**Background**

A regional plant-protection service sprays smallholders' fields, terraces and orchards that tractors cannot enter. Crews of two now carry knapsack sprayers. The service will tender for an electric multirotor spraying drone that the crew takes along in a small pickup. The maker is a light metalworking and assembly shop.

**Goals**

- Carry and spray 16 litres (16 kg) of liquid.
- Hover for ten minutes with a full tank.
- Empty the tank in no more than four minutes, from outlets at least 1.4 m apart.
- Give a peak lift of at least 1.8 times the full take-off weight, for gusts and climbs over trees.
- Weigh no more than 27 kg with batteries and an empty tank, so that two people can lift it.
- Packed, pass a 1,200 mm wide opening and stand upright under a 700 mm high cover.
- Let one person set it up, pack it and change its batteries without tools.

**Constraints**

- Yearly volume: 300.
- Price to the service: about 6,500 euros without batteries.
- The stations already own chargers and six-cell packs: 22.2 V, 22 Ah, 206 × 91 × 61 mm, 2.5 kg, each with a keyed two-pole socket. The drone must use these packs.
- Spray tips must be to ISO 8169, so that stations can use their stock.
- It must survive a 3 g landing with a full tank.
- It works in dust, sun and its own spray mist up to 40 °C, and is hosed down daily.
- The shop has no moulding machines. It buys moulds and moulded pieces outside, and each mould must pay for itself within two years' output.

**Design reasoning**

**What the brief asks of the structure**

At the limits, take-off mass is 27 + 16 = 43 kg, or 422 N. Peak lift must then be 760 N. A 3 g landing puts 43 × 9.81 × 3 / 4 = 316 N on each foot. The tank with liquid, packs and pump is about 23.5 kg, so its supports carry 690 N at 3 g. I estimate 21.4 kg empty and 37.4 kg at take-off.

**Lift from stock motor parts**

1. *Six rotors.* Each must give 760 / 6 = 127 N. A 762 mm propeller gives about 137 N at 4,200 rpm. With the same propeller, four rotors would need 190 N each, about 6.7 N m and 84 A, which is beyond a stock 80 A controller. Eight would add two pods of about 1.4 kg and two hinges.

2. *Direct drive with bought windings.* At 120 rpm/V a motor gives 0.08 N m/A.

| | Needed | Available |
|---|---|---|
| Hover torque | 2.2 N m; 2.5 at 43 kg | 2.5 N m rated (35 A gives 2.8 before losses) |
| Peak torque | 4.8 N m | 5 N m (65 A for ten seconds gives 5.2 before losses) |
| Peak motor current | 61 A | 80 A controller |

   At 43 kg hover uses up the rated torque, so the windings' heat at 40 °C must be worked out. The shop turns the base, bell and shaft. Two 12 × 24 × 6 mm bearings carry the shaft. The lower one is held both ways and takes the thrust; the upper one floats on a wave spring, so heat cannot load them against each other.

3. *Folding blades.* A blade pulls about 2.2 kN at full speed. Its root, moulded in PA6-GF30, has (38 − 18) × 6.2 = 124 mm² beside the pivot, or 118 mm² without its rounded edges, hence 19 MPa on average. The peak at the eye and fatigue in warm, damp nylon must be calculated before release. The bolt is held at both ends, by the hub and a top plate, and tightens on a steel bush, so it never clamps the nylon.

4. *Two packs in series.* At 44.4 V, hover takes 4,700 / 44.4 = 106 A; in parallel it would be 212 A. Four packs would weigh another 5 kg and threaten the 27 kg limit.

**Getting 2.4 m through a 1.2 m opening**

5. *Arms fold sideways into a ring.* The motors stand on an 815 mm radius, which leaves 53 mm between discs. Folded up, the pods would stand about 900 mm high. Folded down, the nozzles would swing on a radius of √(392² + 290²) = 488 mm about a hinge only 468 mm above the floor. Folded sideways by 115°, the rotor centres lie at 462 mm and the outermost blade roots at 517 mm.

6. *A screwed sleeve locks each hinge.* Peak lift, taken as 150 N, bends the hinge with 150 × 0.383 = 57 N m; standing weight bends it the other way. A latch holds at one side, while a sleeve on an M50 × 1.5 thread and a cone holds all round. It needs six turns by hand. To keep the joint shut it must pull with at least 57 / 0.024 = 2.4 kN; whether a hand can tighten it so far isn't shown yet and must be worked out. A small lever stops it from turning back.

7. *Aluminium arm tubes.* The bending at the outer clamp is 150 × 0.647 = 97 N m. A 40 × 38 mm tube has a section modulus of 1,165 mm³, so the stress is 83 MPa; 7075-T6 yields near 500. Carbon tube of about the same stiffness would save about 0.25 kg over six arms, but the price aim rules it out. For the same reason the two centre plates are 4 mm phenolic laminate, 50 mm apart.

**Sixteen kilograms that disappear in flight**

8. *Tank under the frame, packs in its middle.* The liquid's centre lies 14 mm behind the machine's, so a full tank moves the balance by only 16 × 14 / 37.4 = 6 mm. Packs behind the tank would pull the balance back for good. They stand in a well that is open to the left and slide out without being lifted.

9. *The tank rests on the legs.* Four hangers reach 48 mm in from the legs, which brings the load almost under the leg sockets. Each hanger carries 173 N at 3 g on an insert flange of 122 mm²: 1.4 MPa in the HDPE. Slotted holes let the tank shrink and grow.

10. *Braced, splayed legs.* The legs are 20 × 18 mm tube at 19°. Below the brace, 316 × sin 19° × 0.123 m gives 12.6 N m, or 47 MPa. Without the cross brace the whole leg would bend.

11. *Nozzles under the side motors.* They are 1.65 m apart, in the rotors' downwash. A 5 L/min diaphragm pump feeds four hollow-cone tips. The pump's foot has 6.6 mm holes for its M5 screws, because a moulded tank scatters the insert positions.

**Leads and hoses through moving joints**

12. Two power leads and a signal lead run inside each arm, twisted for slack and wrapped at the hinge. The hinge pin stands 13.5 mm off the axis, which leaves room for a 22 mm passage. An 8 mm hose runs under each side arm. A clamp takes the pull of the battery leads off the board's solder.

**Making 300 a year**

- *Shells:* vacuum-formed ASA, routed. An injection mould this large would not pay back. The sides taper for release.
- *Tank:* rotationally moulded, with draft, rounded rims and blind insert pockets.
- *Blades, tee clamps, pod caps:* injection moulded. At 1,800 or more of most kinds, small two-plate moulds should pay, so the pieces have draft and no side actions.
- *Pods, sleeves, leg sockets:* sawn from extrusions, then machined.
- *Root clamps, hubs, hangers:* laser-cut plate, drilled or milled.
- *Tubes:* sawn and, where they take screws, pins or pegs, drilled in jigs.
- *Seals:* cut on steel-rule dies.
- *Bought:* windings, controllers, bearings, pump, flow meter, nozzles, electronics and screws.

**Assembly and service**

1. Fit the leg sockets, lower clamp halves and power board to the lower plate.
2. Add the lower shell, legs, skids and side braces.
3. Bring in the tank from behind with its pump, bolt it to the legs and add the cross brace.
4. Build the arms with their motors, lay them in and cap them.
5. Close the upper plate; fit the electronics and canopy.
6. Add the drop tubes, hoses, blades, packs and arm strap.

To change an arm, take off the canopy and pull two plugs through the hand hole. Remove one locating screw, slacken four clamp screws through holes in the upper plate and draw the arm out. On a spray arm, part the hose first; on the left one, take off the compass mast too.

**Check against the brief**

- *16 litres:* to be measured on the first moulding. I estimate 16.1 litres to the filler's lip, so there is almost nothing over.
- *Ten-minute hover:* missed by a minute or two at the mass that the pieces add up to; to be tested. The packs hold 977 Wh, and ten minutes at 4.7 kW takes 80% of it. See mass. The missing minute or two would take stronger motors and longer blades on longer arms, which may no longer pack within 1,200 mm. Since the tank is empty after 3.2 minutes, would eight minutes do?
- *Four-minute emptying:* 16 / 5 = 3.2 minutes at rated flow; to be tested with the hoses.
- *Outlets 1.4 m apart:* met, 1.59 m between the inner tips.
- *Lift 1.8 times weight:* 6 × 137 = 822 N, or 2.2 times at 37.4 kg and 1.9 at the 43 kg limit; thrust to be tested.
- *27 kg:* to be weighed. The estimate is 21.4 kg, but adding up the pieces points to 24.4 kg. That is 2.6 kg under the limit, but the thicker tank must be added before this counts as met. At 24.4 kg hover falls to about nine minutes. The thicker tank takes off a little more; at the full 27 kg, hover would need 5.8 kW and last eight.
- *Packed size:* met, 1,035 mm across (limit 1,200) and 595 mm high (limit 700).
- *No tools:* met for the packs; for the arms it hangs on hand-tight sleeves, and a trial by one person is still due. The arms must go round in two passes, since each needs its neighbour partly folded first.
- *Given packs and ISO 8169 tips:* the caps take the tips' 15 mm flanges, and the packs fill 125 mm of a 132 mm well: met in size. I assumed a QS10 socket and 25 C; the stations must confirm both.
- *3 g landing:* missed at 40 °C, where the tank has no margin; the rest is to be drop-tested. Each foot pushes 84 mm beyond its leg, so the skid tube takes 316 × 0.084 = 26.5 N m, or 98 MPa. The tank has the thinnest margin: I estimate a local 17 MPa by the rear hangers, against a yield of about 23. At 40 °C HDPE loses about a quarter of that, which leaves no margin. The wall must be thicker, by an amount to be worked out for a full tank in the sun; this adds weight, and the mould must grow to keep 16 litres.
- *Dust, mist and hosing:* to be tested. The motors rely on varnish and bearing seals. Sun and heat are open too: the tank needs UV-stabilised HDPE, and the controllers' cooling at 40 °C needs a calculation.
- *Price and mould payback:* not costed; both must be before release. Formed shells, aluminium tube, laminate plates and stock controllers serve them.

Known weak spots:

- Only about 1 N m of friction holds a folded arm. A 1.4 kg pod at 0.38 m overcomes it at a tilt of about 11° and can hit whoever carries the machine. A 3.3 m strap with a hand buckle therefore goes round the six folded pods, below their motors; in flight it is wound round the two right legs. Until it is closed, nobody may tilt the machine.
- A full tank left in the sun may creep at its supports; the thicker wall must be sized for this too.
- The pod's pinch screws may take only 1 N m, or the clamp ears bend.
- The propellers need pairing and balancing: the shop pairs the blades within 0.2 g, and buys a stand on which it balances each bell and propeller.

The model that follows doesn't have the thicker tank yet. That must be in it before we release the sprayer for production. The hover time waits for your answer.

design.py (build123d, millimetres) builds the pieces and their assembly, and ends with product, the parts list, where each made piece names the folder of its shop programs. Its other words: bodies: what moves as one, the first standing still; joins: how the copies of a body hold; joints: a tree, each at 0 in the pose drawn; stops: copies that meet at the end of a range; cables: drawn only; order: each copy with the way it comes from, and how far; show: about six seconds of the product at work; carries: the load of its use; yearly: how many are made in a year; spec: the ratings, loads, sizes and flows of such a product; drives: what moves each axis; tools: tool points with their payload; balances: it walks, flies, swims or balances. Part 1 of 4:

FILE: design.py
"""Six-rotor crop sprayer, 16 litres, with arms that fold sideways into a ring."""

import functools
import math
from bisect import bisect
from itertools import accumulate

from build123d import *


# ---- Layout. An arm's frame lies on the tube's axis above the middle of the floor, x outward.
ARM_COUNT, ARM_Z, MOTOR_R, HINGE_R = 6, 468, 815, 432
FOLD, BLADE_FOLD, BLADE_FORWARD, BLADE_BACK = 115, 90, 146, 114  # a blade stows at 90; it meets the top plate one way and the hub the other
ROTOR_ANGLES = (93, 0, 16, 82, 142, 34)
LEVER_ANGLES = (0, 0, 180, 90, 180, 180)

TUBE_D, TUBE_WALL, TUBE_ROOT_R, TUBE_PAST_MOTOR = 40, 1, 104, 22
BAND_D, BAND_WALL, BAND_LENGTH, BAND_X = 43, 2, 50, -150  # stretched over the tube
TUBE_BUSH_D, TUBE_BUSH_BORE, TUBE_BUSH_PROUD = 38.6, 22, 1.5  # a rubber bush in each open end keeps the leads off the sawn edge and the screws' tips
MAST_ARM, MAST_R, MAST_D, MAST_TOP, MAST_SEAT, MAST_STUD, PUCK = 3, 250, 6, 104, 29, 7, (58, 14)  # the compass stands well away from the battery's leads

# ---- Hinge, about the butt face: sockets, a pin beside the axis, and a sleeve on M50 x 1.5
SOCKET_LENGTH, SOCKET_D, SOCKET_BORE, SOCKET_FLOOR, CABLE_BORE, CABLE_Y = 54, 44, 40.1, 14, 22, -8
MOUTH_CHAMFER, SOCKET_TAPER, HEAD_TAPER, SEAT_ANGLE, KNUCKLE_BEVEL = 1, (3, 1), (1.5, 0.5), 30, 0.8  # lead-ins, as length and depth; the sleeve seats on a cone
HEAD_D, INNER_HEAD, OUTER_HEAD, LOCK_THREAD, LOCK_PITCH, THREAD_LENGTH = 47.85, 17, 22, 50, 1.5, 9
LOCK_PLAY = 0.1  # on the pitch diameter of the coated thread, so that the sleeve runs by hand
LEVER_GROOVE = (15.5, 21, 0.5)  # from x, to x, depth: the lever's pad bears here, below the face on which the sleeve slides and beyond the fold's stop
PIVOT_Y, PIN_D, PIN_LENGTH, PIN_GROOVE, KNUCKLE_R, KNUCKLE_FILLET = 13.5, 6, 30, (4, 0.5), 7.5, 4  # the knuckle lies under the sleeve, and bears 40 N m when folded
JOURNAL_PLAY, TONGUE_HOLE = 0.01, PIN_D + 0.03  # the pin slips into the coated tongue, where a set screw in its groove keeps it, and turns in two bushes
EAR_HOLE, HINGE_EAR, BUSH_FLANGE_D, BUSH_FLANGE = 8, 5, 12, 1
DISC_SPRING, DISC_FREE, DISC_GAP = (12.5, 6.2, 0.7), 1, 0.85  # DIN 2093 A 12.5, under the tongue: between the coated faces it presses with 550 N, for 1 N m of friction
TONGUE, NOTCH_Y, THROAT_Y, NOTCH_DEPTH, NOTCH_R, EAR_STEP = 17, 2, -2, 9.5, 3, 5  # the fork's throat opens into the leads' way
FORK_GAP, TONGUE_Z = TONGUE + 2 * BUSH_FLANGE + DISC_GAP, DISC_GAP / 2
FORK_WIDTH = FORK_GAP + 2 * HINGE_EAR
CROSS_PIN_X, CROSS_PIN_D, RIVET_XS = 45, 3, (35, 47)  # rivets back up the inner bond; the sleeve slides over the outer socket, whose pins are flush
SLEEVE_D, SLEEVE_BORE, SLEEVE_LIP, LIP_BORE, SLEEVE_RELIEF = 56, 48, 4.5, 44.3, 3
FLUTES, FLUTE_R, FLUTE_DEPTH, WING_WIDTH, WING_REACH, LEVER_X, LEVER_PAD = 16, 2.5, 1, 18, 36, sum(LEVER_GROOVE[:2]) / 2, 2
SLEEVE_TRAVEL, STOP_RING, STOP_RING_X = 54, (39, 3), 82.5  # an O-ring on the tube keeps the open sleeve near its hinge

# ---- Centre frame
PLATE_T, PLATE_GAP = 4, 50
PLATE_PLAN, PLATE_CORNER = (180, 47, 177, 54), 8
LOWER_PLATE_Z, UPPER_PLATE_Z = ARM_Z - PLATE_GAP / 2 - PLATE_T, ARM_Z + PLATE_GAP / 2
CLAMP_RS, CLAMP_WIDTH, CLAMP_T, CLAMP_GAP, CLAMP_SCREW_Y, CLAMP_EAR, DECK_SCREW_Y = (116, 168), 62, 10, 1, 26, 12, 13
POSTS = [(sx * x, sy * y) for x, y in ((28, 163), (158, 60)) for sy in (-1, 1) for sx in (-1, 1)]
SHELL_POSTS = [(sx * 76, sy * 44) for sy in (-1, 1) for sx in (-1, 1)]
BOARD_POSTS = [(sx * 55, sy * 32) for sy in (-1, 1) for sx in (-1, 1)]
# The power board takes AMASS XT60PW sockets and two pairs of 7 AWG leads
BOARD_PLAN, BOARD_T, BOARD_LIFT = (66, 48, 85, 36), 3, 12
BOARD_Z = LOWER_PLATE_Z + PLATE_T + BOARD_LIFT
MOTOR_PLUG_R, MOTOR_PLUG_LENGTH, AUX_PLUG, SENSE_PLUG = 56, 30, (10, 50), (0, -53)
SIGNAL_PLUGS = [(58, side * 14) for side in (1, -1, 1, 1, -1, 1)]  # beside each arm's motor plug
PLUG_PINS, PLUG_PIN_HOLE, LEAD_HOLE = (43, 3.6), 2.7, 5.6
LEAD_D, LEAD_XS, LEAD_Y = 7, (-28, -11, 11, 28), -74  # minus and plus of the front pack, then of the rear one
LEAD_PADS = [(x, LEAD_Y) for x in LEAD_XS]
LEAD_SLOT = (74, 26, 0, LEAD_Y - 6)  # length, width, and its middle
GRIP_T, GRIP_BORE, GRIP_SEAT, GRIP_CAP = 12, 6.4, (100, 12), (76, 10)  # a clamp under the lower plate takes the leads' pull off their solder
GRIP_XS, GRIP_SCREWS = (-19.5, 19.5), [(x, GRIP_SEAT[1] / 2) for x in (-44, 44)]
DECK_HOLES, CABLE_HOLE, DRIVER_HOLE = [(0, -92), (0, 92)], 32, 6
HAND_HOLE = (50, 102, 42, 14)  # from r, to r, width and corner: one in the upper plate over each arm's plugs
ANTENNAS, ANTENNA_KNEE, ANTENNA_TILT, ANTENNA_WHIP = [(-172, -44), (172, -44)], 16, 45, 128  # their whips lean forward, out of the packs' way

# ---- Shells. A row is (z, half width, half length of the side face, half length, half width of the end face).
SEAM_Z, SEAM_GAP, SHELL_WALL, SHELL_CORNER = 462, 0.7, 1.9, 9
SEAM_STRIP = (5, 1)  # width and thickness of the foam between the shells
CANOPY_ROWS = [(SEAM_Z, 189, 44, 186, 57), (512, 185, 43, 182, 56), (515, 182, 42, 180, 55), (518, 155, 49, 178, 56), (530, 138, 55, 169, 57),
               (562, 122, 60, 145, 57), (566, 117, 62, 142, 57), (576, 98, 70, 133, 56), (594, 65, 56, 76, 48), (595, 59, 52, 68, 44)]
BELLY_ROWS = [(SEAM_Z - SEAM_GAP, 189, 44, 186, 57), (438, 187, 43, 184, 56), (435, 184, 43, 182, 56), (431, 131, 94, 177, 56), (417, 100, 99, 161, 56), (416, 94, 97, 155, 53)]
CREST_HEIGHT, CREST_FLANK, CREST_ROWS = 3.5, 33, (3, 4, 5, 7, 8)  # five crests run down the canopy's back, and out at the first and last of these rows
COLLAR_WIDTH, COLLAR_HEIGHT, COLLAR_T, COLLAR_R = 55, 48, 8, 183
CANOPY_SCREW_X, CANOPY_SCREW_Z = 32, 468
FACE_TILT = math.degrees(math.atan2(CANOPY_ROWS[0][3] - CANOPY_ROWS[1][3], CANOPY_ROWS[1][0] - SEAM_Z))
BRACKET_T, BRACKET_R, BRACKET_WIDTH, BRACKET_HEEL, BRACKET_TOE_Z, CLINCH_HOLE = 2, 2, 80, 154, 462.5, 4.2  # the canopy screws go into two brackets
LEG_WINDOW = (115, 149, 22)  # from x, to x, width: the shell drops 35 mm down the legs, for a look at all under it
DRAINS = [(0, -140), (0, 140)]  # in the lower shell's floor
ANTENNA_HOLE, LIGHT_Z, LIGHT = 12, 500, (84, 18, 7)
STUB_Z, STUB_ALONG, STUB_LENGTH, BLANK_HOLE, BLANK_D = 450, 5, 80, 8, 13  # a stub antenna on the lower shell's right rear face, and a blanking plug in its rear slope

# ---- Landing gear
SKID_X, SKID_Z, SKID_LENGTH, FOAM_D, FOAM_WALL, FOAM_LENGTH, PLUG_HEAD = 269, 18, 456, 36, 8.4, 108, 4
LEG_D, LEG_WALL, LEG_Y, SPLAY, LEG_LENGTH = 20, 1, 90, 19, 478
CROSS_D, CROSS_WALL, BRACE_Z = 14, 1.5, 134
# The leg sockets stand inside the shell and are screwed to both plates. Their x is outboard from the leg's axis on the lower plate
FLANGE_T, FOOT_FLANGE, HEAD_FLANGE, LEG_SOCKET, LEG_SOCKET_WIDTH = 6, (-28, 24), 10, (-15.5, 13), 29
LEG_SCREWS, HEAD_SCREWS, HEAD_TAP = [(-23, -8), (-23, 8), (20, 0)], [(-25, 0), (5, 0)], 7.5
LEG_BOLT_UP, LEG_SLOT, LEG_MOUTH = 24, (24, 21), (21, 4)
TEE_WALL, TEE_RUN, TEE_STUB, TEE_GAP = 3, 50, 35, 0.6
TEE_BOSS_D, TEE_SEAT, TEE_SCREW_OFF, TEE_PILOT, TEE_GRIP = 12, 4, 7.2, 3.3, 10
PEG_D, PEG_HOLE, STUB_PEG = 5, 5.2, 25  # two pegs in each small tee enter its tubes, so that the cross brace does not hang on friction
HANGER_Z, HANGER_BLOCK, HANGER_BOLTS = 301, (25, 34), (-10, 10)  # a block on each leg, as width and length, and its two cross bolts
HANGER_T, HANGER_WIDTH, HANGER_ARM, HANGER_NOSE = 15, 14, 10, 9.5  # the hanger is bolted beside the block
HANGER_SLOT, HANGER_WASHER = (11, 7.5), (15, 5.3, 2)  # the slot takes up the tank's shrinkage and warmth: 3 mm each way across it, 1.25 along it
HANGER_Y = LEG_Y + (HANGER_BLOCK[0] + HANGER_T) / 2

# ---- Tank, 16 litres to the filler's lip. A row is (y, half width, bottom, top); the widest line is the mould's parting.
TANK_WALL, TANK_MID, TANK_DECK, TANK_LEAN, TANK_RIM = 3, 265, 346, 21, 6.5
TANK_ROWS = [(-236, 68, 196, 334), (-204, 108, 170, 341), (-157, 146, 154, 345), (-92, 164, 149, TANK_DECK), (0, 166, 148, TANK_DECK),
             (70, 165, 149, TANK_DECK), (128, 161, 152, 341), (202, 149, 162, 310), (286, 120, 192, 283)]
NOSE_ROWS = [(-278, 56, 244, 356), (-254, 60, 220, 377), (-226, 62, 190, 382), (-190, 62, 162, 377), (-157, 60, 157, 358), (-130, 55, 166, 337)]
WELL_WIDTH, WELL_END, WELL_FLOOR, WELL_DRAFT = 132, 109, 246, 2  # the packs slide into a well in the tank's top, which is open to the left and drains there
INSERT_D, INSERT_LENGTH, INSERT_FLANGE_D, INSERT_FLANGE = 10, 13, 16, 2
NICHE_X, NICHE_WIDTH, NICHE_Z, HANGER_SCREW_X = 110, 30, 290, 124  # the hangers reach into four niches in its sides, and it rests on them by the niches' roofs
GROOVE_WIDTH, PUMP_BAY_Y, PUMP_BAY_WIDTH, PUMP_BAY_Z = 38, 112, 104, 198
FILLER_Y, FILLER_Z, FILLER_TILT, FILLER_SEAT, FILLER_HOLE = 186, 320, 24, 100, 84
SUMP_Y, SUMP_Z, SUMP_SEAT, SUMP_HOLE = 50, 145, 52, 32
PUMP_Y, PUMP_SCREWS = 170, [(x, y) for x in (-32, 32) for y in (-24, 24)]  # the pump hangs in a bay under the tank's rear
BATTERY, PACK_PITCH, PULL_LOOP, PULL_LOOP_Z = (206, 61, 91), 64, (25, 16, 26), 60  # two 6S 22 Ah packs stand on edge, with room to swell; each has a loop on its left end
PACK_SOCKET, PACK_MOUTH_X, PLUG, PLUG_NOSE, POLE_PITCH, POLE_D = (30, 40, 16), -2, (40, 16, 28), (37, 13.5, 14), 20, 10  # QS10
STRAP_WIDTH, STRAP_T, STRAP_SLOT = 40, 1.5, 5
ARM_STRAP_WIDTH, ARM_STRAP_TURNS, ARM_BUCKLE = 25, 7, (44, 8)  # 3.3 m of webbing: 3.05 m go round the folded pods
TRAY_FROM, TRAY_WIDTH, TRAY_T, TRAY_RAMP, TRAY_WINDOW = -120, 126, 8, 3, (80, 22, 47)  # the packs slide on this tray, and are strapped to it; a window has length, width and middle
TRAY_SCREWS, TRAY_HOLE, TRAY_SINK = [(x, y) for x in (-70, 70) for y in (-52, 52)], 7, (12, 5)  # the heads lie 2 mm below the soft packs
TRAY_Z = WELL_FLOOR + INSERT_FLANGE
PACK_Z = TRAY_Z + TRAY_T

# ---- Pod, about the motor's axis at the tube's height
POD_FROM, POD_TO, POD_WIDTH, POD_BOTTOM, POD_TOP = -58, 33, 60, 16, 44
ESC, ESC_FROM = (84, 35, 20), -56  # a potted 14S 80 A speed controller
BAY_WIDTH, BAY_FLOOR, BAY_PLAY, BAY_RIB, SADDLE_Z = 46, 21.5, (0.8, 1), 5, 11  # it lies on the bay's floor between two ribs, with play across and above
BAY_ROOF, ESC_Z = BAY_FLOOR + ESC[2] + BAY_PLAY[1], BAY_FLOOR + ESC[2] / 2
CRADLE_WALL, EAR_T, PINCH_GAP, KEEL_Z, KEEL_WIDTH = 2.8, 4, 1, -25, 12
FOOT_XY, FOOT_Z, PINCH_XS, ESC_SCREW_X, CAP_SCREW = 26.5, POD_TOP - 1, (-48, 0), 17, (16.5, 18)
EAR_NOTCH, CRADLE_SLOT, CRADLE_SLOT_XS, CRADLE_HOLES = 9, (15, 5), (-36, 9), [(-21, 4.5), (-5, 3), (19, 4.5)]
POD_PIN, POD_PIN_XS = (4, 8), (-44, -24)  # two headed pins through the keel clock the cradle on the tube
POD_DOWEL, DOWEL_HOLE = (13, FOOT_XY), (4.1, 4)  # a third, through an ear, slides into the housing and keeps it level while the clamp closes
NOSE_WALL, NOSE_SECTIONS = 2, [(0, 30, 22.5, -23, POD_TOP), (6, 29, 21.5, -19, 43.8), (12, 26.5, 19.5, -11, 43.3), (17, 23, 16.5, 0, 42.5)]  # x, top and lower half widths, bottom, top
HOOD_LENGTH, HOOD_WIDTH, HOOD_HEIGHT, HOOD_T, PHASE_D, PHASE_PITCH = 18, 38, 13.5, 2, 3.5, 7
PHASE_PLUG, PHASE_NOSE, PHASE_SOCKET_X, PHASE_Z = (23, 8, 22), (21, 6, 8), -66, 29  # it lies in the hood

# ---- Motor, about its axis
BELL_D, RING_Z, RING_TOP, RING_BORE, BELL_Z, BELL_TOP = 102, 51, 76, 98, 74, 81
STATOR_D, STATOR_BORE, STATOR_Z, STATOR_H, COIL_END, SLOTS, POLES = 92, 64, 56, 14, 2.8, 36, 40
BASE_D, BASE_Z, BASE_FLANGE, BASE_TOP, FOOT_D = 88, 49, 51.5, 71, 10
SHAFT_D, BEARING_D, BEARING_W, BALL_CIRCLE, BALL_D, SHOULDER_D = 12, 24, 6, 18, 3, 21.5  # 6901-2RS C3, stainless
BEARING_ZS, BEARING_SEAT, FLOATING_SEAT = (BASE_Z, BASE_TOP - BEARING_W), BEARING_D - 0.02, BEARING_D + 0.02  # N7 below, with retaining compound; G7 above, where the ring floats on a wave spring
BOSS_D, BOSS_Z, CIRCLIP_GROOVE, CIRCLIP_T = 30, BASE_Z - 3.2, (25.2, 1.3), 1.2  # a DIN 472 circlip holds the lower ring against its shoulder at any heat
CREEP_RING, CREEP_GROOVE, CREEP_Z = (BEARING_D, 1), (25.6, 1.3), BASE_TOP - BEARING_W / 2  # an O-ring in the upper seat keeps the floating ring from turning
SHAFT_HEAD_D, SHAFT_HEAD_H, POST_D, ABUTMENT_D, RETAINER_D, RETAINER_T = 16, 4, 6, 15.5, 14.5, 2
VENTS, VENT_NOTCH = 16, (10, 77.3)  # width and floor of the notches in the bell's rim
HUB_SCREWS = [(sx * 11, sy * 11) for sx in (-1, 1) for sy in (-1, 1)]

# ---- Propeller, 30 x 12 inch. A row is (x from the pivot, leading edge, trailing edge, height of the leading edge, pitch angle, thickness, how far the section is filled out to an oval).
PIVOT_R, HUB_T, HUB_D, HUB_END_D, ROOT_T, ROOT_D, WASHER_T, TOP_PLATE_T = 40, 10, 42, 22, 6.2, 38, 1, 2
TOP_PLATE_WIDTH, TOP_PLATE_END_D, TOP_PLATE_WINDOW = 18, 24, (20, 7, 18)  # length, width and middle of each window
BUSH_SEAT_D, BUSH_SEAT, BUSH_D = 10, 2, 9.96  # the bolt is tightened on a bush, which stands in a counterbore of the hub
EYE_H, EYE_D, EYE_CORE, EYE_BORE = 10, 26, 18, 10.1  # the blade's root is moulded round a metal spool, which turns on the bush
SPRING_GAP, SPRING_FREE, PIVOT_SPRING, BEARING_SPRING = 1.1, 1.5, (20, 10.5, 0.3), (23.6, 19.6, 0.35)  # wave springs, as diameters and thickness
BLADE_ROWS = [(4, 17, -17, 0, 0, 5.8, 1), (20, 18, -19, 0, 0, 5.8, 1), (38, 18.5, -29, 4.2, 14, 5.8, 0.7), (60, 19.5, -40, 6.5, 19, 5.8, 0.2), (90, 21, -42, 7.5, 17, 5.4, 0),
              (150, 20, -36, 7.5, 14, 4.5, 0), (220, 17, -27, 7, 11, 3.5, 0), (290, 12, -19, 6.5, 8.5, 2.5, 0), (325, 7, -15, 6, 8, 2, 0), (341, -1, -12, 5, 7.5, 1.5, 0)]
ROOT_Z = BELL_TOP + HUB_T + SPRING_GAP + WASHER_T + EYE_H / 2
TOP_PLATE_Z = ROOT_Z + EYE_H / 2 + WASHER_T
BUSH_Z = BELL_TOP + HUB_T - BUSH_SEAT

# ---- Drop tubes and nozzles, down from the cradle's keel
DROP_X, DROP_D, DROP_WALL, DROP_LENGTH, DROP_SCREW_X = 9, 16, 2, 112, 14
HOLDER_FLANGE, HOLDER_SLEEVE, HOLDER_LENGTH, HOLDER_SPIGOT, PORT_DOWN = 8, 43, 65, 24, 56
NOZZLE_DOWN, NOZZLE_TILT, BRANCH_LENGTH, BRANCH_D, CAP_D, CAP_HEIGHT = 50, 42, 35, 16.6, 24, 19
HOSE_D, SUCTION_D = 8, 12

CLEAR = {3: 3.4, 4: 4.5, 5: 5.5, 6: 6.2, 8: 8.2}
PITCH = {3: 0.5, 4: 0.7, 5: 0.8, 6: 1}
UP, DOWN = (Align.CENTER, Align.CENTER, Align.MIN), (Align.CENTER, Align.CENTER, Align.MAX)


# ======== Sketches and bodies that several pieces share


def sin(a):
    return math.sin(math.radians(a))


def cos(a):
    return math.cos(math.radians(a))


def tan(a):
    return math.tan(math.radians(a))


def outline(points, plane=Plane.XY):
    """A closed sketch through (u, v) or (u, v, corner radius)."""
    with BuildSketch(plane) as sketch:
        with BuildLine():
            Polyline(*[p[:2] for p in points], close=True)
        make_face()
        for p in points:
            if len(p) > 2 and p[2]:
                fillet(sketch.vertices().sort_by_distance((*p[:2], 0))[0], p[2])
    return sketch.sketch


def both_sides(points):
    """The points of the right half, then their mirror images."""
    return [*points, *[(-p[0], *p[1:]) for p in reversed(points) if p[0]]]


def bore(at, along, d, depth, point=False, mode=Mode.SUBTRACT):
    """A hole in the part being built; a blind one ends in the drill's point."""
    with Locations(Plane(at, z_dir=along)):
        Cylinder(d / 2, depth, align=UP, mode=mode)
        if point:
            with Locations((0, 0, depth)):
                Cone(d / 2, 0, d / 2 / tan(59), align=UP, mode=mode)


def tapped(at, along, d, depth):
    """A blind thread, with the tap drill's hole three pitches deeper."""
    bore(at, along, d, depth)
    bore(at, along, d - PITCH[d], depth + 3 * PITCH[d], point=True)


def lead_in(at, along, d, size):
    """A 45 degree chamfer on a hole's mouth."""
    with Locations(Plane(at, z_dir=along)):
        Cone(d / 2 + size, d / 2, size, align=UP, mode=Mode.SUBTRACT)


def rod(at, along, d, length):
    bore(at, along, d, length, mode=Mode.ADD)


def reaches(side, side_half, end, end_half):
    """How far the faces of a twelve-sided plan lie from its middle, at 0, 30, 60 and 90 degrees."""
    return side, side * cos(30) + side_half * sin(30), end_half * cos(60) + end * sin(60), end


def plan_corners(reach):
    """Anticlockwise, from the corner between the faces at 0 and 30 degrees."""
    d = [reach[k] for k in (0, 1, 2, 3, 2, 1)] * 2
    normals = [(cos(30 * k), sin(30 * k)) for k in range(12)]
    pairs = [(normals[k], d[k], normals[(k + 1) % 12], d[(k + 1) % 12]) for k in range(12)]
    return [(2 * (p * n[1] - q * m[1]), 2 * (q * m[0] - p * n[0])) for m, p, n, q in pairs]


def plan(reach, corner, z=0):
    """The twelve-sided outline of the shells, plates and board."""
    with BuildSketch(Plane.XY.offset(z)) as sketch:
        Polygon(*plan_corners(reach), align=None)
        fillet(sketch.vertices(), corner)
    return sketch.sketch


def eased(rows, count):
    """Rows at even steps, on curves that pass through the given ones and never overshoot them."""
    steps = [math.hypot(b[0] - a[0], max(abs(v - u) for u, v in zip(a[1:4], b[1:4]))) for a, b in zip(rows, rows[1:])]
    rates = [[(v - u) / h for u, v in zip(a, b)] for a, b, h in zip(rows, rows[1:], steps)]
    slopes = [rates[0], *([2 * p * q / (p + q) if p * q > 0 else 0 for p, q in zip(a, b)] for a, b in zip(rates, rates[1:])), rates[-1]]
    out = []
    for i in range(count):
        s, k = i * sum(steps) / (count - 1), 0
        while k < len(steps) - 1 and s > steps[k]:
            s, k = s - steps[k], k + 1
        t, h = s / steps[k], steps[k]
        out.append([(1 + 2 * t) * (1 - t) ** 2 * a + t * (1 - t) ** 2 * h * p + t * t * (3 - 2 * t) * b + t * t * (t - 1) * h * q
                    for a, b, p, q in zip(rows[k], rows[k + 1], slopes[k], slopes[k + 1])])
    return out


def leg_x(z):
    return SKID_X - (z - SKID_Z) * tan(SPLAY)


def on_arms(points):
    """Points (r, y) of an arm, for all six, in the frame's plan."""
    return [(r * cos(60 * k) - y * sin(60 * k), r * sin(60 * k) + y * cos(60 * k)) for k in range(ARM_COUNT) for r, y in points]


CORNERS = [(sx, sy) for sx in (1, -1) for sy in (-1, 1)]
CLAMP_SCREWS = on_arms([(r, s * CLAMP_SCREW_Y) for r in CLAMP_RS for s in (-1, 1)])
DECK_SCREWS = on_arms([(r, s * DECK_SCREW_Y) for r in CLAMP_RS for s in (-1, 1)])
LOCATING_SCREWS = on_arms([(CLAMP_RS[0], 0)])  # through the upper plate and a clamp into the tube, where its bending is least
SOCKET_Z = LOWER_PLATE_Z + PLATE_T
SOCKET_SCREWS, SOCKET_HEAD_SCREWS = ([(sx * (leg_x(SOCKET_Z) + x), sy * LEG_Y + y) for sx, sy in CORNERS for x, y in spots] for spots in (LEG_SCREWS, HEAD_SCREWS))


# ======== Shells


def shell_body(rows, wall=0.0):
    """The faceted body through the rows, from the seam to the crown; with a wall, the room inside it."""
    zs, ds = [r[0] for r in rows], [reaches(*r[1:]) for r in rows]
    if wall:
        way = math.copysign(1, zs[-1] - zs[0])
        slope = lambda i, f: math.atan2(ds[i][f] - ds[i + 1][f], abs(zs[i + 1] - zs[i])) if 0 <= i < len(rows) - 1 else math.pi / 2
        moved = [(zs[0] - way, [d - wall / math.cos(slope(0, f)) + math.tan(slope(0, f)) for f, d in enumerate(ds[0])])]
        for i in range(1, len(rows)):
            a, b = slope(i - 1, 0), slope(i, 0)
            drop = wall * math.sin((a + b) / 2) / math.cos((a - b) / 2)
            steep = [min(slope(i - 1, f), slope(i, f)) for f in range(4)]
            moved.append((zs[i] - way * drop, [d - (wall - drop * math.sin(s)) / math.cos(s) for d, s in zip(ds[i], steep)]))
        zs, ds = zip(*moved)
    with BuildPart() as body:
        loft([plan(d, SHELL_CORNER - wall, z) for z, d in zip(zs, ds)], ruled=True)
    return body.part


def crests(wall=0.0):
    """Ridges that fan out over the back of the canopy, each on a corner of its rows or midway between two; with a wall, the room under them."""
    rows = [(CANOPY_ROWS[n][0], plan_corners(reaches(*CANOPY_ROWS[n][1:]))) for n in CREST_ROWS]
    ridges, deep = [], 3 * CREST_HEIGHT
    for a, b, heading in ((0, 1, 30), (2, 2, 75), (2, 3, 90), (3, 3, 105), (4, 5, 150)):
        line, across = [(Vector(*corners[a], z) + Vector(*corners[b], z)) / 2 for z, corners in rows], Vector(sin(heading), -cos(heading))
        line, sections = [line[0], *line[1:-1], line[-2] * 0.25 + line[-1] * 0.75, line[-1]], []
        for n, point in enumerate(line):
            runs = [(q - p).normalized() for p, q in zip(line, line[1:])][max(n - 1, 0):n + 1]
            out = sum(runs, Vector()).cross(across).normalized()
            top = point + out * ((CREST_HEIGHT if 0 < n < len(line) - 1 else -1) - wall / cos(CREST_FLANK / 2))
            sections.append(Wire.make_polygon([top, *(top - out * deep + across * (s * deep / tan(CREST_FLANK)) for s in (-1, 1))]))
        ridges.append(Solid.make_loft(sections, ruled=True))
    return ridges


def end_face(sy, x, z, inset=0.0):
    """A plane on the canopy's front (sy = -1) or rear face, looking out."""
    normal = Vector(0, sy * cos(FACE_TILT), sin(FACE_TILT))
    return Plane(Vector(x, sy * (CANOPY_ROWS[0][3] - (z - SEAM_Z) * tan(FACE_TILT)), z) - normal * inset, x_dir=(-sy, 0, 0), z_dir=normal)


CANOPY_SCREWS = [end_face(sy, sx * CANOPY_SCREW_X, CANOPY_SCREW_Z) for sy in (-1, 1) for sx in (-1, 1)]
LIGHT_PLACE = end_face(1, 0, LIGHT_Z)


def arm_windows():
    with Locations((0, 0, ARM_Z)), PolarLocations(COLLAR_R + COLLAR_T / 2, ARM_COUNT):
        Box(2 * COLLAR_T, COLLAR_WIDTH, COLLAR_HEIGHT, mode=Mode.SUBTRACT)


def make_canopy():
    with BuildPart() as canopy:
        add(shell_body(CANOPY_ROWS).fuse(*crests()))
        add(shell_body(CANOPY_ROWS, SHELL_WALL).fuse(*crests(SHELL_WALL)), mode=Mode.SUBTRACT)
        arm_windows()
        for face in CANOPY_SCREWS:
            bore(face.origin + face.z_dir, -face.z_dir, CLEAR[3], 5)
        bore(LIGHT_PLACE.origin + LIGHT_PLACE.z_dir, -LIGHT_PLACE.z_dir, 6, 5)  # the status light's lead
    return canopy.part


GLAND_SLOT = (LEAD_SLOT[0], 20, 0, LEAD_Y)  # length, width, and its middle
PUMP_GROMMET, GROMMET_HOLE = (0, 112), 16
DRIVER_SPOTS = CLAMP_SCREWS + [p for p in SOCKET_SCREWS if abs(p[0]) < LEG_WINDOW[0]]  # the screws of arms and legs are checked through the lower shell


def belly_face(row, heading, z, along=0.0):
    """A plane on the lower shell's face below this row, looking out."""
    (top, *upper), (bottom, *lower) = BELLY_ROWS[row:row + 2]
    far, near = (reaches(*sizes)[heading // 30] for sizes in (upper, lower))
    out, across = Vector(cos(heading), sin(heading)), Vector(-sin(heading), cos(heading))
    return Plane(out * (near + (far - near) * (z - bottom) / (top - bottom)) + across * along + Vector(0, 0, z), across, out * (top - bottom) - Vector(0, 0, far - near))


STUB_PLACE, BLANK_PLACE = belly_face(0, 30, STUB_Z, STUB_ALONG), belly_face(3, 90, (BELLY_ROWS[3][0] + BELLY_ROWS[4][0]) / 2)


def belly_windows():
    """The openings for the legs, the antennas, the leads and the driver."""
    with BuildSketch() as sketch:
        with Locations(*[(sx * sum(LEG_WINDOW[:2]) / 2, sy * LEG_Y) for sx, sy in CORNERS]):
            RectangleRounded(LEG_WINDOW[1] - LEG_WINDOW[0], LEG_WINDOW[2], 8)
        with Locations(GLAND_SLOT[2:]):
            SlotOverall(*GLAND_SLOT[:2])
        with Locations(*ANTENNAS):
            Circle(ANTENNA_HOLE / 2)
        with Locations(PUMP_GROMMET):
            Circle(GROMMET_HOLE / 2)
        with Locations(*DRIVER_SPOTS):
            Circle(DRIVER_HOLE / 2)
    return sketch.sketch


def make_lower_shell():
    with BuildPart() as shell:
        add(shell_body(BELLY_ROWS))
        add(shell_body(BELLY_ROWS, SHELL_WALL), mode=Mode.SUBTRACT)
        arm_windows()
        extrude(belly_windows(), SEAM_Z, mode=Mode.SUBTRACT)
        for x, y in SHELL_POSTS + DRAINS:
            bore((x, y, BELLY_ROWS[-1][0] - 1), (0, 0, 1), CLEAR[3], 5)
        for face in (STUB_PLACE, BLANK_PLACE):
            bore(face.origin + face.z_dir, -face.z_dir, BLANK_HOLE, 4)
    return shell.part


def seam_outline(toward):
    """The strip on the lower shell's rim between two arms, that lies toward this angle."""
    rim = reaches(*BELLY_ROWS[0][1:])
    with BuildSketch() as sketch:
        add(plan(rim, SHELL_CORNER))
        add(plan([r - SEAM_STRIP[0] for r in rim], SHELL_CORNER - SEAM_STRIP[0]), mode=Mode.SUBTRACT)
        with PolarLocations(COLLAR_R, ARM_COUNT):
            Rectangle(4 * COLLAR_T, COLLAR_WIDTH, mode=Mode.SUBTRACT)
    return Sketch([sketch.faces().sort_by_distance((COLLAR_R * cos(toward), COLLAR_R * sin(toward), 0))[0]])


def make_end_gasket():
    with BuildPart() as gasket:
        extrude(seam_outline(90), SEAM_STRIP[1], dir=(0, 0, 1))
    return gasket.part


def make_side_gasket():
    with BuildPart() as gasket:
        extrude(seam_outline(30), SEAM_STRIP[1], dir=(0, 0, 1))
    return gasket.part


# ======== Tank


def tank_section(y, half, bottom, top, fullness, leans):
    """Two superellipse arches that meet at the parting and lean in from it."""
    edges = []
    for high, power, angle in zip((top - TANK_MID, bottom - TANK_MID), fullness, leans):
        lean = min(tan(angle) * abs(high), 0.45 * half)
        turns = [180 * k / 400 for k in range(401)]
        rise = [abs(sin(t)) ** (2 / power) if 0 < k < 400 else 0 for k, t in enumerate(turns)]
        fine = [Vector((half - lean * r) * math.copysign(abs(cos(t)) ** (2 / power), cos(t)), y, TANK_MID + high * r) for t, r in zip(turns, rise)]
        run = [0, *accumulate((b - a).length for a, b in zip(fine, fine[1:]))]
        spots = [(bisect(run, s := run[-1] * k / 16) - 1, s) for k in range(1, 16)]
        points = [fine[0], *(fine[i] + (fine[i + 1] - fine[i]) * ((s - run[i]) / (run[i + 1] - run[i])) for i, s in spots), fine[-1]]
        ways = [Vector(-lean, 0, way * high).normalized() * (run[-1] / 16) for way in (1, -1)]
        edges.append(Edge.make_spline(points, ways, parameters=list(range(17)), scale=False))
    return Wire(edges)


def tank_loft(rows, wall, edge, fullness, leans):
    """A smooth body along y whose flat ends have that edge radius; with a wall, the room inside it."""
    rate = lambda k, i: (rows[min(k + 1, len(rows) - 1)][i] - rows[max(k - 1, 0)][i]) / (rows[min(k + 1, len(rows) - 1)][0] - rows[max(k - 1, 0)][0])
    rows = [(r[0], *(r[i] + way * wall * math.hypot(1, rate(k, i) * (1 if 0 < k < len(rows) - 1 else 0.65)) for i, way in ((1, -1), (2, 1), (3, -1)))) for k, r in enumerate(rows)]
    r = edge - wall
    ends = [[(y + way * (wall + r * (1 - cos(a))), half - r * (1 - sin(a)), low + r * (1 - sin(a)), high - r * (1 - sin(a))) for a in (12, 30, 50)]
            for (y, half, low, high), way in ((rows[0], 1), (rows[-1], -1))]
    return Solid.make_loft([tank_section(*row, fullness, leans) for row in eased(ends[0] + rows[1:-1] + ends[1][::-1], 30)])


def tank_recess(size, corner, edge, draft, wall, at):
    """The steel of a recess, from its floor outward; with a wall, grown by it."""
    with BuildPart() as steel:
        with BuildSketch(at.offset(-wall)):
            RectangleRounded(size[0] + 2 * wall, size[1] + 2 * wall, corner + wall)
        extrude(amount=size[2], taper=-draft)
        fillet(steel.faces().sort_by(Axis(at.origin, at.z_dir))[0].edges(), edge + wall)
    return steel.part


FILLER = Plane((0, FILLER_Y, FILLER_Z), x_dir=(1, 0, 0), z_dir=(0, sin(FILLER_TILT), cos(FILLER_TILT)))
SUMP = Plane((0, SUMP_Y, SUMP_Z), x_dir=(1, 0, 0), z_dir=(0, 0, -1))
HANGER_INSERTS = [Plane((sx * HANGER_SCREW_X, sy * HANGER_Y, NICHE_Z), z_dir=(0, 0, -1)) for sx, sy in CORNERS]
TRAY_INSERTS = [Plane((x, y, WELL_FLOOR)) for x, y in TRAY_SCREWS]
PUMP_INSERTS = [Plane((x, PUMP_Y + y, PUMP_BAY_Z), z_dir=(0, 0, -1)) for x, y in PUMP_SCREWS]
INSERTS = HANGER_INSERTS + PUMP_INSERTS + TRAY_INSERTS


def rim_of(body, steel):
    """The edges at which a recess meets the tank's skin."""
    inside = [f for f in body.faces() if f.geom_type != GeomType.BSPLINE or f.area < 5000 if steel.shell().distance_to(f.position_at(0.5, 0.5)) < 0.01]
    edges = [e for f in inside for e in f.edges()]
    return [e for e in edges if sum(e.is_same(other) for other in edges) == 1]


@functools.cache
def tank_body(wall=0.0):
    """The tank's outside; with a wall, the room for the liquid."""
    recesses = [tank_recess((320, WELL_WIDTH, 110), 8, 4, WELL_DRAFT, wall, Plane((WELL_END - 160, 0, WELL_FLOOR))),
                *[tank_recess((90, NICHE_WIDTH, 140), 10, 4, WELL_DRAFT, wall, Plane((sx * (NICHE_X + 45), sy * HANGER_Y, NICHE_Z), (1, 0, 0), (0, 0, -1))) for sx, sy in CORNERS],
                tank_recess((PUMP_BAY_WIDTH, 180, 70), 12, 4, 4, wall, Plane((0, PUMP_BAY_Y + 90, PUMP_BAY_Z), (1, 0, 0), (0, 0, -1))),
                tank_recess((GROOVE_WIDTH - 4, 300, 70), 10, 5, 5, wall, Plane((0, -142, 177), (1, 0, 0), (0, -sin(17), -cos(17))))]
    with BuildPart() as body:
        add(tank_loft(TANK_ROWS, wall, 16, (6, 2.1), (TANK_LEAN, 2)))
        add(tank_loft(NOSE_ROWS, wall, 14, (4.5, 4), (2, 3)))
        for seat, d, depth in ((FILLER, FILLER_SEAT, 16), (SUMP, SUMP_SEAT, 16)):
            r = d / 2 - wall * tan(25)
            revolve(outline([(0, -wall), (r + 3, -wall, 8 - wall), (r + 3 + depth * tan(40), -wall - depth), (0, -wall - depth)], Plane(seat.origin, seat.x_dir, -seat.y_dir)), Axis(seat.origin, seat.z_dir))
        for steel in recesses:
            add(steel, mode=Mode.SUBTRACT)
            fillet(rim_of(body.part, steel), TANK_RIM - wall)
    return body.part


def insert_pockets(wall=0.0):
    """The mould's pins for the inserts, 1 mm longer than these; with a wall, the skin that closes over them."""
    r, depth = INSERT_D / 2 + wall, INSERT_LENGTH - INSERT_FLANGE + 1 + wall
    pocket = turned([(1, 0), (1, r), (-depth, r, wall), (-depth, 0)])
    return [seat.location * pocket for seat in INSERTS]


def make_tank():
    with BuildPart() as tank:
        add(tank_body().cut(*insert_pockets()))
        add(tank_body(TANK_WALL).cut(*insert_pockets(TANK_WALL)), mode=Mode.SUBTRACT)
        for seat, d in ((FILLER, FILLER_HOLE), (SUMP, SUMP_HOLE)):
            bore(seat.origin + seat.z_dir, -seat.z_dir, d, TANK_WALL + 3)
    return tank.part


# ======== Propeller


def camber(row, f):
    """The point of a blade section's mean line at the share f of its chord."""
    x, lead, trail, height, angle = row[:5]
    chord = lead - trail
    return Vector(x, lead - f * chord, height - f * chord * tan(angle) + 0.16 * chord * f * (1 - f) * min(angle / 7, 1))


def aerofoil(row):
    """Upper and lower face, from the leading to the trailing edge."""
    shares, (thickness, full) = [(1 - cos(15 * k)) / 2 for k in range(13)], row[5:]
    wing = lambda f: (thickness - 0.9) * 1.18 * math.sqrt(f) * (1 - f) ** 0.85 + 0.45 * (4 * f * (1 - f)) ** 0.2
    half = lambda f: (1 - full) * wing(f) + full * thickness / 2 * (4 * f * (1 - f)) ** 0.3
    return Wire([Edge.make_spline([camber(row, f) + Vector(0, 0, way * half(f)) for f in shares], parameters=list(range(13))) for way in (1, -1)])


BLADE_STATIONS = [row for n, row in enumerate(eased(BLADE_ROWS, 100)) if n < 24 or n % 3 == 0]  # closer where the root twists
GATE_PAD = (5, 4)


def spool(inner):
    """The half section of a blade's eye, out from this radius."""
    upper = [(EYE_H / 2, inner), (EYE_H / 2, EYE_D / 2), (ROOT_T / 2, EYE_D / 2), (ROOT_T / 2, EYE_CORE / 2)]
    return about_z([*upper, *[(-z, r) for z, r in upper[::-1]]])


def make_blade_eye():
    """Its flanges take the blade's flapping and the washers' friction, so that the nylon is under no clamp."""
    with BuildPart() as eye:
        revolve(spool(EYE_BORE / 2), Axis.Z)
    return eye.part


@functools.cache
def make_ccw_blade():
    """About its pivot. It pulls 1.0 kN at hover and 2.2 kN at full speed; its mass lies 2 mm above the neck, so that this pull bends against the lift."""
    # Blades are weighed and paired within 0.2 g, and each bell and propeller is balanced on a stand
    with BuildPart() as blade:
        add(Solid.make_loft([aerofoil(row) for row in BLADE_STATIONS]))
        r, h = ROOT_D / 2, ROOT_T / 2
        with BuildSketch(Plane((0, 0, 0), (-1, 0, 0), (0, 1, 0))):
            with BuildLine():
                Polyline((r - 1.5, h), (0, h), (0, -h), (r - 1.5, -h))
                ThreePointArc((r - 1.5, -h), (r, 0), (r - 1.5, h))
            make_face()
        revolve(axis=Axis.Z)
        with Locations((1 - r, 0, 0)):
            Box(2, *GATE_PAD)
        bore((0, 0, -h), (0, 0, 1), EYE_CORE, ROOT_T)
    return blade.part


def make_cw_blade():
    with BuildPart() as blade:
        add(make_ccw_blade())
        mirror(about=Plane.XZ, mode=Mode.REPLACE)
    return blade.part


# ======== Centre frame


def centre_plate(m3, m4):
    with BuildSketch() as sketch:
        add(plan(reaches(*PLATE_PLAN), PLATE_CORNER))
        for spots, d in ((m3, CLEAR[3]), (m4, CLEAR[4])):
            with Locations(*spots):
                Circle(d / 2, mode=Mode.SUBTRACT)
    return sketch.sketch


LOWER_M3, LOWER_M4 = POSTS + SHELL_POSTS + BOARD_POSTS, CLAMP_SCREWS + SOCKET_SCREWS + [(x, LEAD_Y + y) for x, y in GRIP_SCREWS]
UPPER_M4 = DECK_SCREWS + LOCATING_SCREWS + SOCKET_HEAD_SCREWS


def make_lower_plate():
    with BuildPart() as plate:
        extrude(centre_plate(LOWER_M3, LOWER_M4), PLATE_T)
        with BuildSketch():
            with Locations(LEAD_SLOT[2:]):
                SlotOverall(*LEAD_SLOT[:2])
            with Locations(*[(sx * leg_x(LOWER_PLATE_Z + PLATE_T / 2), sy * LEG_Y) for sx, sy in CORNERS]):
                SlotOverall(*LEG_SLOT)
            with Locations(*ANTENNAS):
                Circle(CLEAR[6] / 2)
            with Locations(PUMP_GROMMET):
                Circle(CABLE_HOLE / 2)
        extrude(amount=PLATE_T, mode=Mode.SUBTRACT)
    return plate.part


def make_upper_plate():
    with BuildPart() as plate:
        extrude(centre_plate(POSTS, UPPER_M4), PLATE_T)
        with BuildSketch():
            with Locations(*DECK_HOLES):
                Circle(CABLE_HOLE / 2)
            with Locations(*CLAMP_SCREWS):  # an arm is unplugged, slackened and drawn out with the deck in place
                Circle(DRIVER_HOLE / 2)
            with PolarLocations(sum(HAND_HOLE[:2]) / 2, ARM_COUNT):
                RectangleRounded(HAND_HOLE[1] - HAND_HOLE[0], *HAND_HOLE[2:])
        extrude(amount=PLATE_T, mode=Mode.SUBTRACT)
    return plate.part


def clamp_outline(ears):
    """Half a root clamp, from the tube's axis to the plate at -y; the cap's ears are set down for the screws' heads."""
    w, split, foot, crown = CLAMP_WIDTH / 2, -CLAMP_GAP / 2, -PLATE_GAP / 2, CLAMP_SCREW_Y - 5
    side = [(w, -CLAMP_EAR, 1), (crown, -CLAMP_EAR, 1), (crown, foot, 1)] if ears else [(w, foot, 1)]
    with BuildSketch() as sketch:
        add(outline(both_sides([(w, split, 1), *side])))
        Circle(TUBE_D / 2, mode=Mode.SUBTRACT)
    return sketch.sketch


def make_clamp_seat():
    with BuildPart() as clamp:
        extrude(clamp_outline(False), CLAMP_T / 2, both=True)
        for x in (-CLAMP_SCREW_Y, CLAMP_SCREW_Y):
            bore((x, -PLATE_GAP / 2, 0), (0, 1, 0), 4, PLATE_GAP / 2)
    return clamp.part


def make_clamp_cap():
    with BuildPart() as clamp:
        extrude(clamp_outline(True), CLAMP_T / 2, both=True)
        for s in (-1, 1):
            bore((s * CLAMP_SCREW_Y, 0, 0), (0, -1, 0), CLEAR[4], CLAMP_EAR)
        for x in (-DECK_SCREW_Y, 0, DECK_SCREW_Y):
            bore((x, -PLATE_GAP / 2, 0), (0, 1, 0), 4, PLATE_GAP / 2)
    return clamp.part


BRACKET_FOOT_Z = UPPER_PLATE_Z + PLATE_T
BRACKET_HOLES = [p for p in POSTS if p[1] > BRACKET_HEEL]


def bracket_corner():
    """Where the bracket's two outer faces meet, and the length of its hanging flange."""
    top = BRACKET_FOOT_Z + BRACKET_T
    return CANOPY_ROWS[0][3] - (top - SEAM_Z) * tan(FACE_TILT) - SHELL_WALL / cos(FACE_TILT), top, (top - BRACKET_TOE_Z) / cos(FACE_TILT)


def make_shell_bracket():
    """As it lies at the rear; the front one is turned half round."""
    y, z, hang = bracket_corner()
    t, toe = BRACKET_T, (y + hang * sin(FACE_TILT), z - hang * cos(FACE_TILT))
    side = [(BRACKET_HEEL, z), (y, z, BRACKET_R + t), toe, (toe[0] - t * cos(FACE_TILT), toe[1] - t * sin(FACE_TILT)),
            (y - t * tan(45 - FACE_TILT / 2), z - t, BRACKET_R), (BRACKET_HEEL, z - t)]
    with BuildPart() as bracket:
        extrude(outline(side, Plane.YZ), BRACKET_WIDTH / 2, both=True)
        for x, y in BRACKET_HOLES:
            bore((x, y, BRACKET_FOOT_Z), (0, 0, 1), CLEAR[3], t)
        for face in CANOPY_SCREWS[2:]:
            bore(face.origin, -face.z_dir, CLINCH_HOLE, 6)
    return bracket.part


def collar_outline():
    with BuildSketch() as sketch:
        RectangleRounded(COLLAR_WIDTH, COLLAR_HEIGHT, 2)
        Circle(TUBE_D / 2 - 0.5, mode=Mode.SUBTRACT)
    return sketch.sketch

def make_arm_collar():
    with BuildPart() as collar:
        extrude(collar_outline(), COLLAR_T)
    return collar.part


def make_tube_bush():
    with BuildPart() as bush:
        extrude(gasket_outline(TUBE_BUSH_D, TUBE_BUSH_BORE), COLLAR_T)
    return bush.part


GLAND_T, GLAND_LAP, GLAND_BORE = 3, 5, 0.9 * LEAD_D


def gland_outline():
    with BuildSketch() as sketch:
        SlotOverall(GLAND_SLOT[0] + 2 * GLAND_LAP, GLAND_SLOT[1] + 2 * GLAND_LAP)
        with Locations(*[(x, 0) for x in LEAD_XS]):
            Circle(GLAND_BORE / 2, mode=Mode.SUBTRACT)
        split(bisect_by=Plane.XZ)
    return sketch.sketch


def make_lead_seal():
    """Two of these halves close the lower shell round the battery leads, once the plugs are through"""
    with BuildPart() as seal:
        extrude(gland_outline(), GLAND_T)
    return seal.part


def grip_outline(length, width):
    """Half the leads' clamp; the halves meet at y = 0."""
    with BuildSketch() as sketch:
        add(outline(both_sides([(length / 2, 0), (length / 2, width, 3)])))
        with Locations(*[(x, 0) for x in LEAD_XS]):
            Circle(GRIP_BORE / 2, mode=Mode.SUBTRACT)
    return sketch.sketch


def make_lead_clamp():
    with BuildPart() as seat:
        extrude(grip_outline(*GRIP_SEAT), GRIP_T)
        for x in GRIP_XS:
            bore((x, 0, GRIP_T / 2), (0, 1, 0), 4, GRIP_SEAT[1])
        for x, y in GRIP_SCREWS:
            bore((x, y, 0), (0, 0, 1), 4, GRIP_T)
    return seat.part


def make_lead_clamp_cap():
    with BuildPart() as cap:
        extrude(grip_outline(*GRIP_CAP), GRIP_T)
        for x in GRIP_XS:
            bore((x, 0, GRIP_T / 2), (0, 1, 0), CLEAR[4], GRIP_CAP[1])
    return cap.part


def make_power_board():
    with BuildPart() as board:
        extrude(plan(reaches(*BOARD_PLAN), 3), BOARD_T)
        for spots, d in ((BOARD_POSTS, 3.2), (LEAD_PADS, LEAD_HOLE), (on_arms([(PLUG_PINS[0], s * PLUG_PINS[1]) for s in (-1, 1)]), PLUG_PIN_HOLE)):
            for x, y in spots:
                bore((x, y, 0), (0, 0, 1), d, BOARD_T)
    return board.part


# ======== Arms

INNER_LENGTH = HINGE_R - SOCKET_FLOOR - TUBE_ROOT_R
OUTER_LENGTH = MOTOR_R + TUBE_PAST_MOTOR - HINGE_R - SOCKET_FLOOR
CROSS_PIN_IN, TUBE_HOLE = CROSS_PIN_X - SOCKET_FLOOR, 4.1
INNER_HOLES = [*[((INNER_LENGTH + SOCKET_FLOOR - x, s * TUBE_D / 2, 0), (0, -s, 0), CROSS_PIN_D) for x in RIVET_XS for s in (-1, 1)],
               ((CLAMP_RS[0] - TUBE_ROOT_R, 0, TUBE_D / 2), (0, 0, -1), TUBE_HOLE)]
OUTER_HOLES = [*[((CROSS_PIN_IN, s * TUBE_D / 2, 0), (0, -s, 0), CROSS_PIN_D) for s in (-1, 1)],
               *[((OUTER_LENGTH - TUBE_PAST_MOTOR + x, 0, -TUBE_D / 2), (0, 0, 1), TUBE_HOLE) for x in POD_PIN_XS]]


def tube(d, wall, length, holes=()):
    """A sawn tube along x, from 0; a hole is (place, direction, diameter)."""
    with BuildPart() as piece:
        with BuildSketch(Plane.YZ):
            Circle(d / 2)
            Circle(d / 2 - wall, mode=Mode.SUBTRACT)
        extrude(amount=length)
        for hole in holes:
            bore(*hole, d / 3)
    return piece.part


def make_inner_tube():
    return tube(TUBE_D, TUBE_WALL, INNER_LENGTH, INNER_HOLES)


def make_outer_tube():
    return tube(TUBE_D, TUBE_WALL, OUTER_LENGTH, OUTER_HOLES)


def make_chafe_band():
    return tube(BAND_D, BAND_WALL, BAND_LENGTH)


def seat_x(r):
    """Where the cone between the outer socket's head and the sleeve's lip has this radius."""
    return OUTER_HEAD + (HEAD_D / 2 - r) / tan(SEAT_ANGLE)


def socket_turning(threaded):
    """(x, radius) from the knuckle's end over the outside, and from the floor through the tube's bore."""
    r, body, top, end = HEAD_D / 2, SOCKET_D / 2, LOCK_THREAD / 2, INNER_HEAD + THREAD_LENGTH
    if threaded:
        head = [(KNUCKLE_R, r - HEAD_TAPER[1]), (0, r - HEAD_TAPER[1]), (-HEAD_TAPER[0], r), (-INNER_HEAD, r), (-INNER_HEAD - top + r, top), (1 - end, top), (-end - top + body + 1, body)]
    else:
        head = [(KNUCKLE_R, r), (-OUTER_HEAD, r), (-seat_x(body), body)]
    outside = [*head, (SOCKET_TAPER[0] - SOCKET_LENGTH, body), (-SOCKET_LENGTH, body - SOCKET_TAPER[1])]
    inside = [(-SOCKET_FLOOR, SOCKET_BORE / 2), (0.4 - SOCKET_LENGTH, SOCKET_BORE / 2), (-SOCKET_LENGTH, SOCKET_BORE / 2 + 0.4)]
    return outside, inside


def knuckle_waste():
    """What the cutter takes away round the knuckle, seen along the pin: beyond the butt face, and beyond the face that stops the fold."""
    far = 30
    with BuildSketch() as sketch:
        Polygon((0, -far), (far, -far), (far, PIVOT_Y + far), (-far * tan(FOLD / 2), PIVOT_Y + far), (0, PIVOT_Y), align=None)
        with Locations((0, PIVOT_Y)):
            Circle(KNUCKLE_R, mode=Mode.SUBTRACT)
        fillet(sketch.vertices().sort_by_distance((0, PIVOT_Y, 0))[:2], KNUCKLE_FILLET)
    return sketch.sketch


def knuckle_faces(forked):
    """The heights of the tongue's two faces, or of those inside the fork."""
    return (-FORK_GAP / 2, FORK_GAP / 2) if forked else (TONGUE_Z - TONGUE / 2, TONGUE_Z + TONGUE / 2)


def socket_notches(forked):
    """Room for the other socket's knuckle, and the flats outside the fork: each from y, from z, to z and deep."""
    low, high = knuckle_faces(forked)
    far = HEAD_D / 2 + 2 * NOTCH_R
    if forked:
        return [(THROAT_Y, low, high, NOTCH_DEPTH), (NOTCH_Y, -far, -FORK_WIDTH / 2, EAR_STEP), (NOTCH_Y, FORK_WIDTH / 2, far, EAR_STEP)]
    return [(NOTCH_Y, -far, low, NOTCH_DEPTH), (NOTCH_Y, high, far, NOTCH_DEPTH)]


def notch_outline(start, low, high):
    """Seen from the butt face, as (y, z)."""
    with BuildSketch() as sketch:
        with Locations((start, low)):
            RectangleRounded(HEAD_D / 2 + 2 * NOTCH_R, high - low, NOTCH_R + 0.2, align=Align.MIN)
    return sketch.sketch


def socket(forked):
    """The tube enters from -x; the butt face is x = 0."""
    outside, inside = socket_turning(not forked)
    start, end, depth = LEVER_GROOVE
    with BuildPart() as piece:
        revolve(outline([(KNUCKLE_R, 0), *outside, *inside[::-1], (-SOCKET_FLOOR, 0)]), Axis.X)
        extrude(knuckle_waste(), LOCK_THREAD, both=True, mode=Mode.SUBTRACT)
        for *notch, deep in socket_notches(forked):
            extrude(Plane.YZ.offset(-deep) * notch_outline(*notch), deep + KNUCKLE_R, dir=(1, 0, 0), mode=Mode.SUBTRACT)
        with Locations(*[(KNUCKLE_R, PIVOT_Y, z) for z in knuckle_faces(forked)]):
            Box(KNUCKLE_BEVEL / cos(45), 2 * KNUCKLE_R, KNUCKLE_BEVEL / cos(45), rotation=(0, 45, 0), mode=Mode.SUBTRACT)
        bore((1, CABLE_Y, 0), (-1, 0, 0), CABLE_BORE, SOCKET_FLOOR + 2)
        lead_in((1, CABLE_Y, 0), (-1, 0, 0), CABLE_BORE, MOUTH_CHAMFER + 1)
        bore((0, PIVOT_Y, -FORK_WIDTH / 2), (0, 0, 1), EAR_HOLE if forked else TONGUE_HOLE, FORK_WIDTH)
        if forked:
            revolve(outline([(-start, HEAD_D), (-start, HEAD_D / 2 - depth), (-end, HEAD_D / 2 - depth), (-end, HEAD_D)]), Axis.X, mode=Mode.SUBTRACT)
        else:
            bore((0, PIVOT_Y, TONGUE_Z), (0, 1, 0), 4, KNUCKLE_R)
        for x in [CROSS_PIN_X] if forked else RIVET_XS:
            bore((-x, -SOCKET_D / 2, 0), (0, 1, 0), CROSS_PIN_D, SOCKET_D)
    return piece.part


def make_inner_socket():
    return socket(False)


def make_outer_socket():
    return socket(True)


PIN_R, PIN_CHAMFER = (PIN_D - JOURNAL_PLAY) / 2, 0.5


def make_hinge_pin():
    """Hardened and ground; z = 0 is the middle of its groove."""
    (width, depth), half = PIN_GROOVE, PIN_LENGTH / 2
    upper = [(width / 2, PIN_D / 2 - depth), (width / 2, PIN_R), (half - PIN_CHAMFER, PIN_R), (half, PIN_R - PIN_CHAMFER), (half, 0)]
    with BuildPart() as pin:
        revolve(about_z([*upper, *[(-z, r) for z, r in upper[::-1]]]), Axis.Z)
    return pin.part


SLEEVE_FROM, SLEEVE_TO = -INNER_HEAD - THREAD_LENGTH, OUTER_HEAD + SLEEVE_LIP
SLEEVE_INSIDE = [(SLEEVE_FROM, LOCK_THREAD / 2 + 0.3), (SLEEVE_FROM + 0.3, LOCK_THREAD / 2), (-INNER_HEAD, LOCK_THREAD / 2), (-INNER_HEAD, LOCK_THREAD / 2 + 0.2),
                 (SLEEVE_RELIEF - INNER_HEAD, LOCK_THREAD / 2 + 0.2), (SLEEVE_RELIEF - INNER_HEAD, SLEEVE_BORE / 2),
                 (seat_x(SLEEVE_BORE / 2), SLEEVE_BORE / 2), (seat_x(LIP_BORE / 2), LIP_BORE / 2), (SLEEVE_TO, LIP_BORE / 2)]


def sleeve_section():
    """The extrusion: finger flutes all round, a pad on top for the lever, and a grip wing beneath."""
    r, w = SLEEVE_D / 2, WING_WIDTH / 2
    with BuildSketch() as sketch:
        Circle(r)
        add(outline(both_sides([(w + 6, -20), (w, -WING_REACH, 4)])))
        add(outline(both_sides([(w - 2, r + LEVER_PAD, 1), (w - 0.5, r - 4)])))
        with Locations(*[((r + FLUTE_R - FLUTE_DEPTH) * sin(a), (r + FLUTE_R - FLUTE_DEPTH) * cos(a)) for k in range(1, FLUTES) if abs((a := 360 * k / FLUTES) - 180) > 40]):
            Circle(FLUTE_R, mode=Mode.SUBTRACT)
    return sketch.sketch


def make_lock_sleeve():
    with BuildPart() as sleeve:
        extrude(Plane.YZ.offset(SLEEVE_FROM) * sleeve_section(), SLEEVE_TO - SLEEVE_FROM, dir=(1, 0, 0))
        revolve(outline([(SLEEVE_FROM, 0), *SLEEVE_INSIDE, (SLEEVE_TO, 0)]), Axis.X, mode=Mode.SUBTRACT)
        bore((LEVER_X, 0, 0), (0, 0, 1), 5, SLEEVE_D)
    return sleeve.part


# ======== Pods

FEET = [(sx * FOOT_XY, sy * FOOT_XY) for sx, sy in CORNERS]
PINCHES = [(x, s * FOOT_XY) for x in PINCH_XS for s in (-1, 1)]
CAP_SCREWS = [(s * CAP_SCREW[0], CAP_SCREW[1]) for s in (-1, 1)]
EAR_Z, FOOT_SEAT = POD_BOTTOM - PINCH_GAP - EAR_T, FOOT_D + 0.1  # the motor's feet stand in four seats


def pod_section():
    w, lobe = POD_WIDTH / 2, TUBE_D / 2 - 0.5
    with BuildSketch() as sketch:
        add(outline(both_sides([(w, POD_TOP, 1), (w, POD_BOTTOM, 1), (lobe, POD_BOTTOM), (lobe, SADDLE_Z, 0.5)])))
        Circle(TUBE_D / 2, mode=Mode.SUBTRACT)
        with Locations((0, (BAY_FLOOR + BAY_ROOF) / 2)):
            RectangleRounded(BAY_WIDTH, BAY_ROOF - BAY_FLOOR, 1, mode=Mode.SUBTRACT)
        with Locations(*[(s * (ESC[1] + BAY_PLAY[0] + BAY_WIDTH / 4) / 2, ESC_Z) for s in (-1, 1)]):
            RectangleRounded(BAY_WIDTH / 4, BAY_RIB, 0.5)
    return sketch.sketch


def make_pod_housing():
    with BuildPart() as pod:
        extrude(Plane.YZ.offset(POD_FROM) * pod_section(), POD_TO - POD_FROM, dir=(1, 0, 0))
        for x, y in FEET:
            bore((x, y, POD_BOTTOM), (0, 0, 1), CLEAR[4], POD_TOP)
            bore((x, y, POD_TOP), (0, 0, -1), FOOT_SEAT, POD_TOP - FOOT_Z)
            lead_in((x, y, POD_TOP), (0, 0, -1), FOOT_SEAT, 0.3)
        for x, y in PINCHES:
            tapped((x, y, POD_BOTTOM), (0, 0, 1), 4, 10)
        bore((*POD_DOWEL, POD_BOTTOM), (0, 0, 1), *DOWEL_HOLE, point=True)
        for sx, sy in CORNERS:
            bore((sx * ESC_SCREW_X, sy * POD_WIDTH / 2, ESC_Z), (0, -sy, 0), CLEAR[3], POD_WIDTH / 4)
        for y, z in CAP_SCREWS:
            tapped((POD_TO, y, z), (-1, 0, 0), 3, 7.5)
            tapped((POD_FROM, y, z), (1, 0, 0), 3, 7.5)
    return pod.part
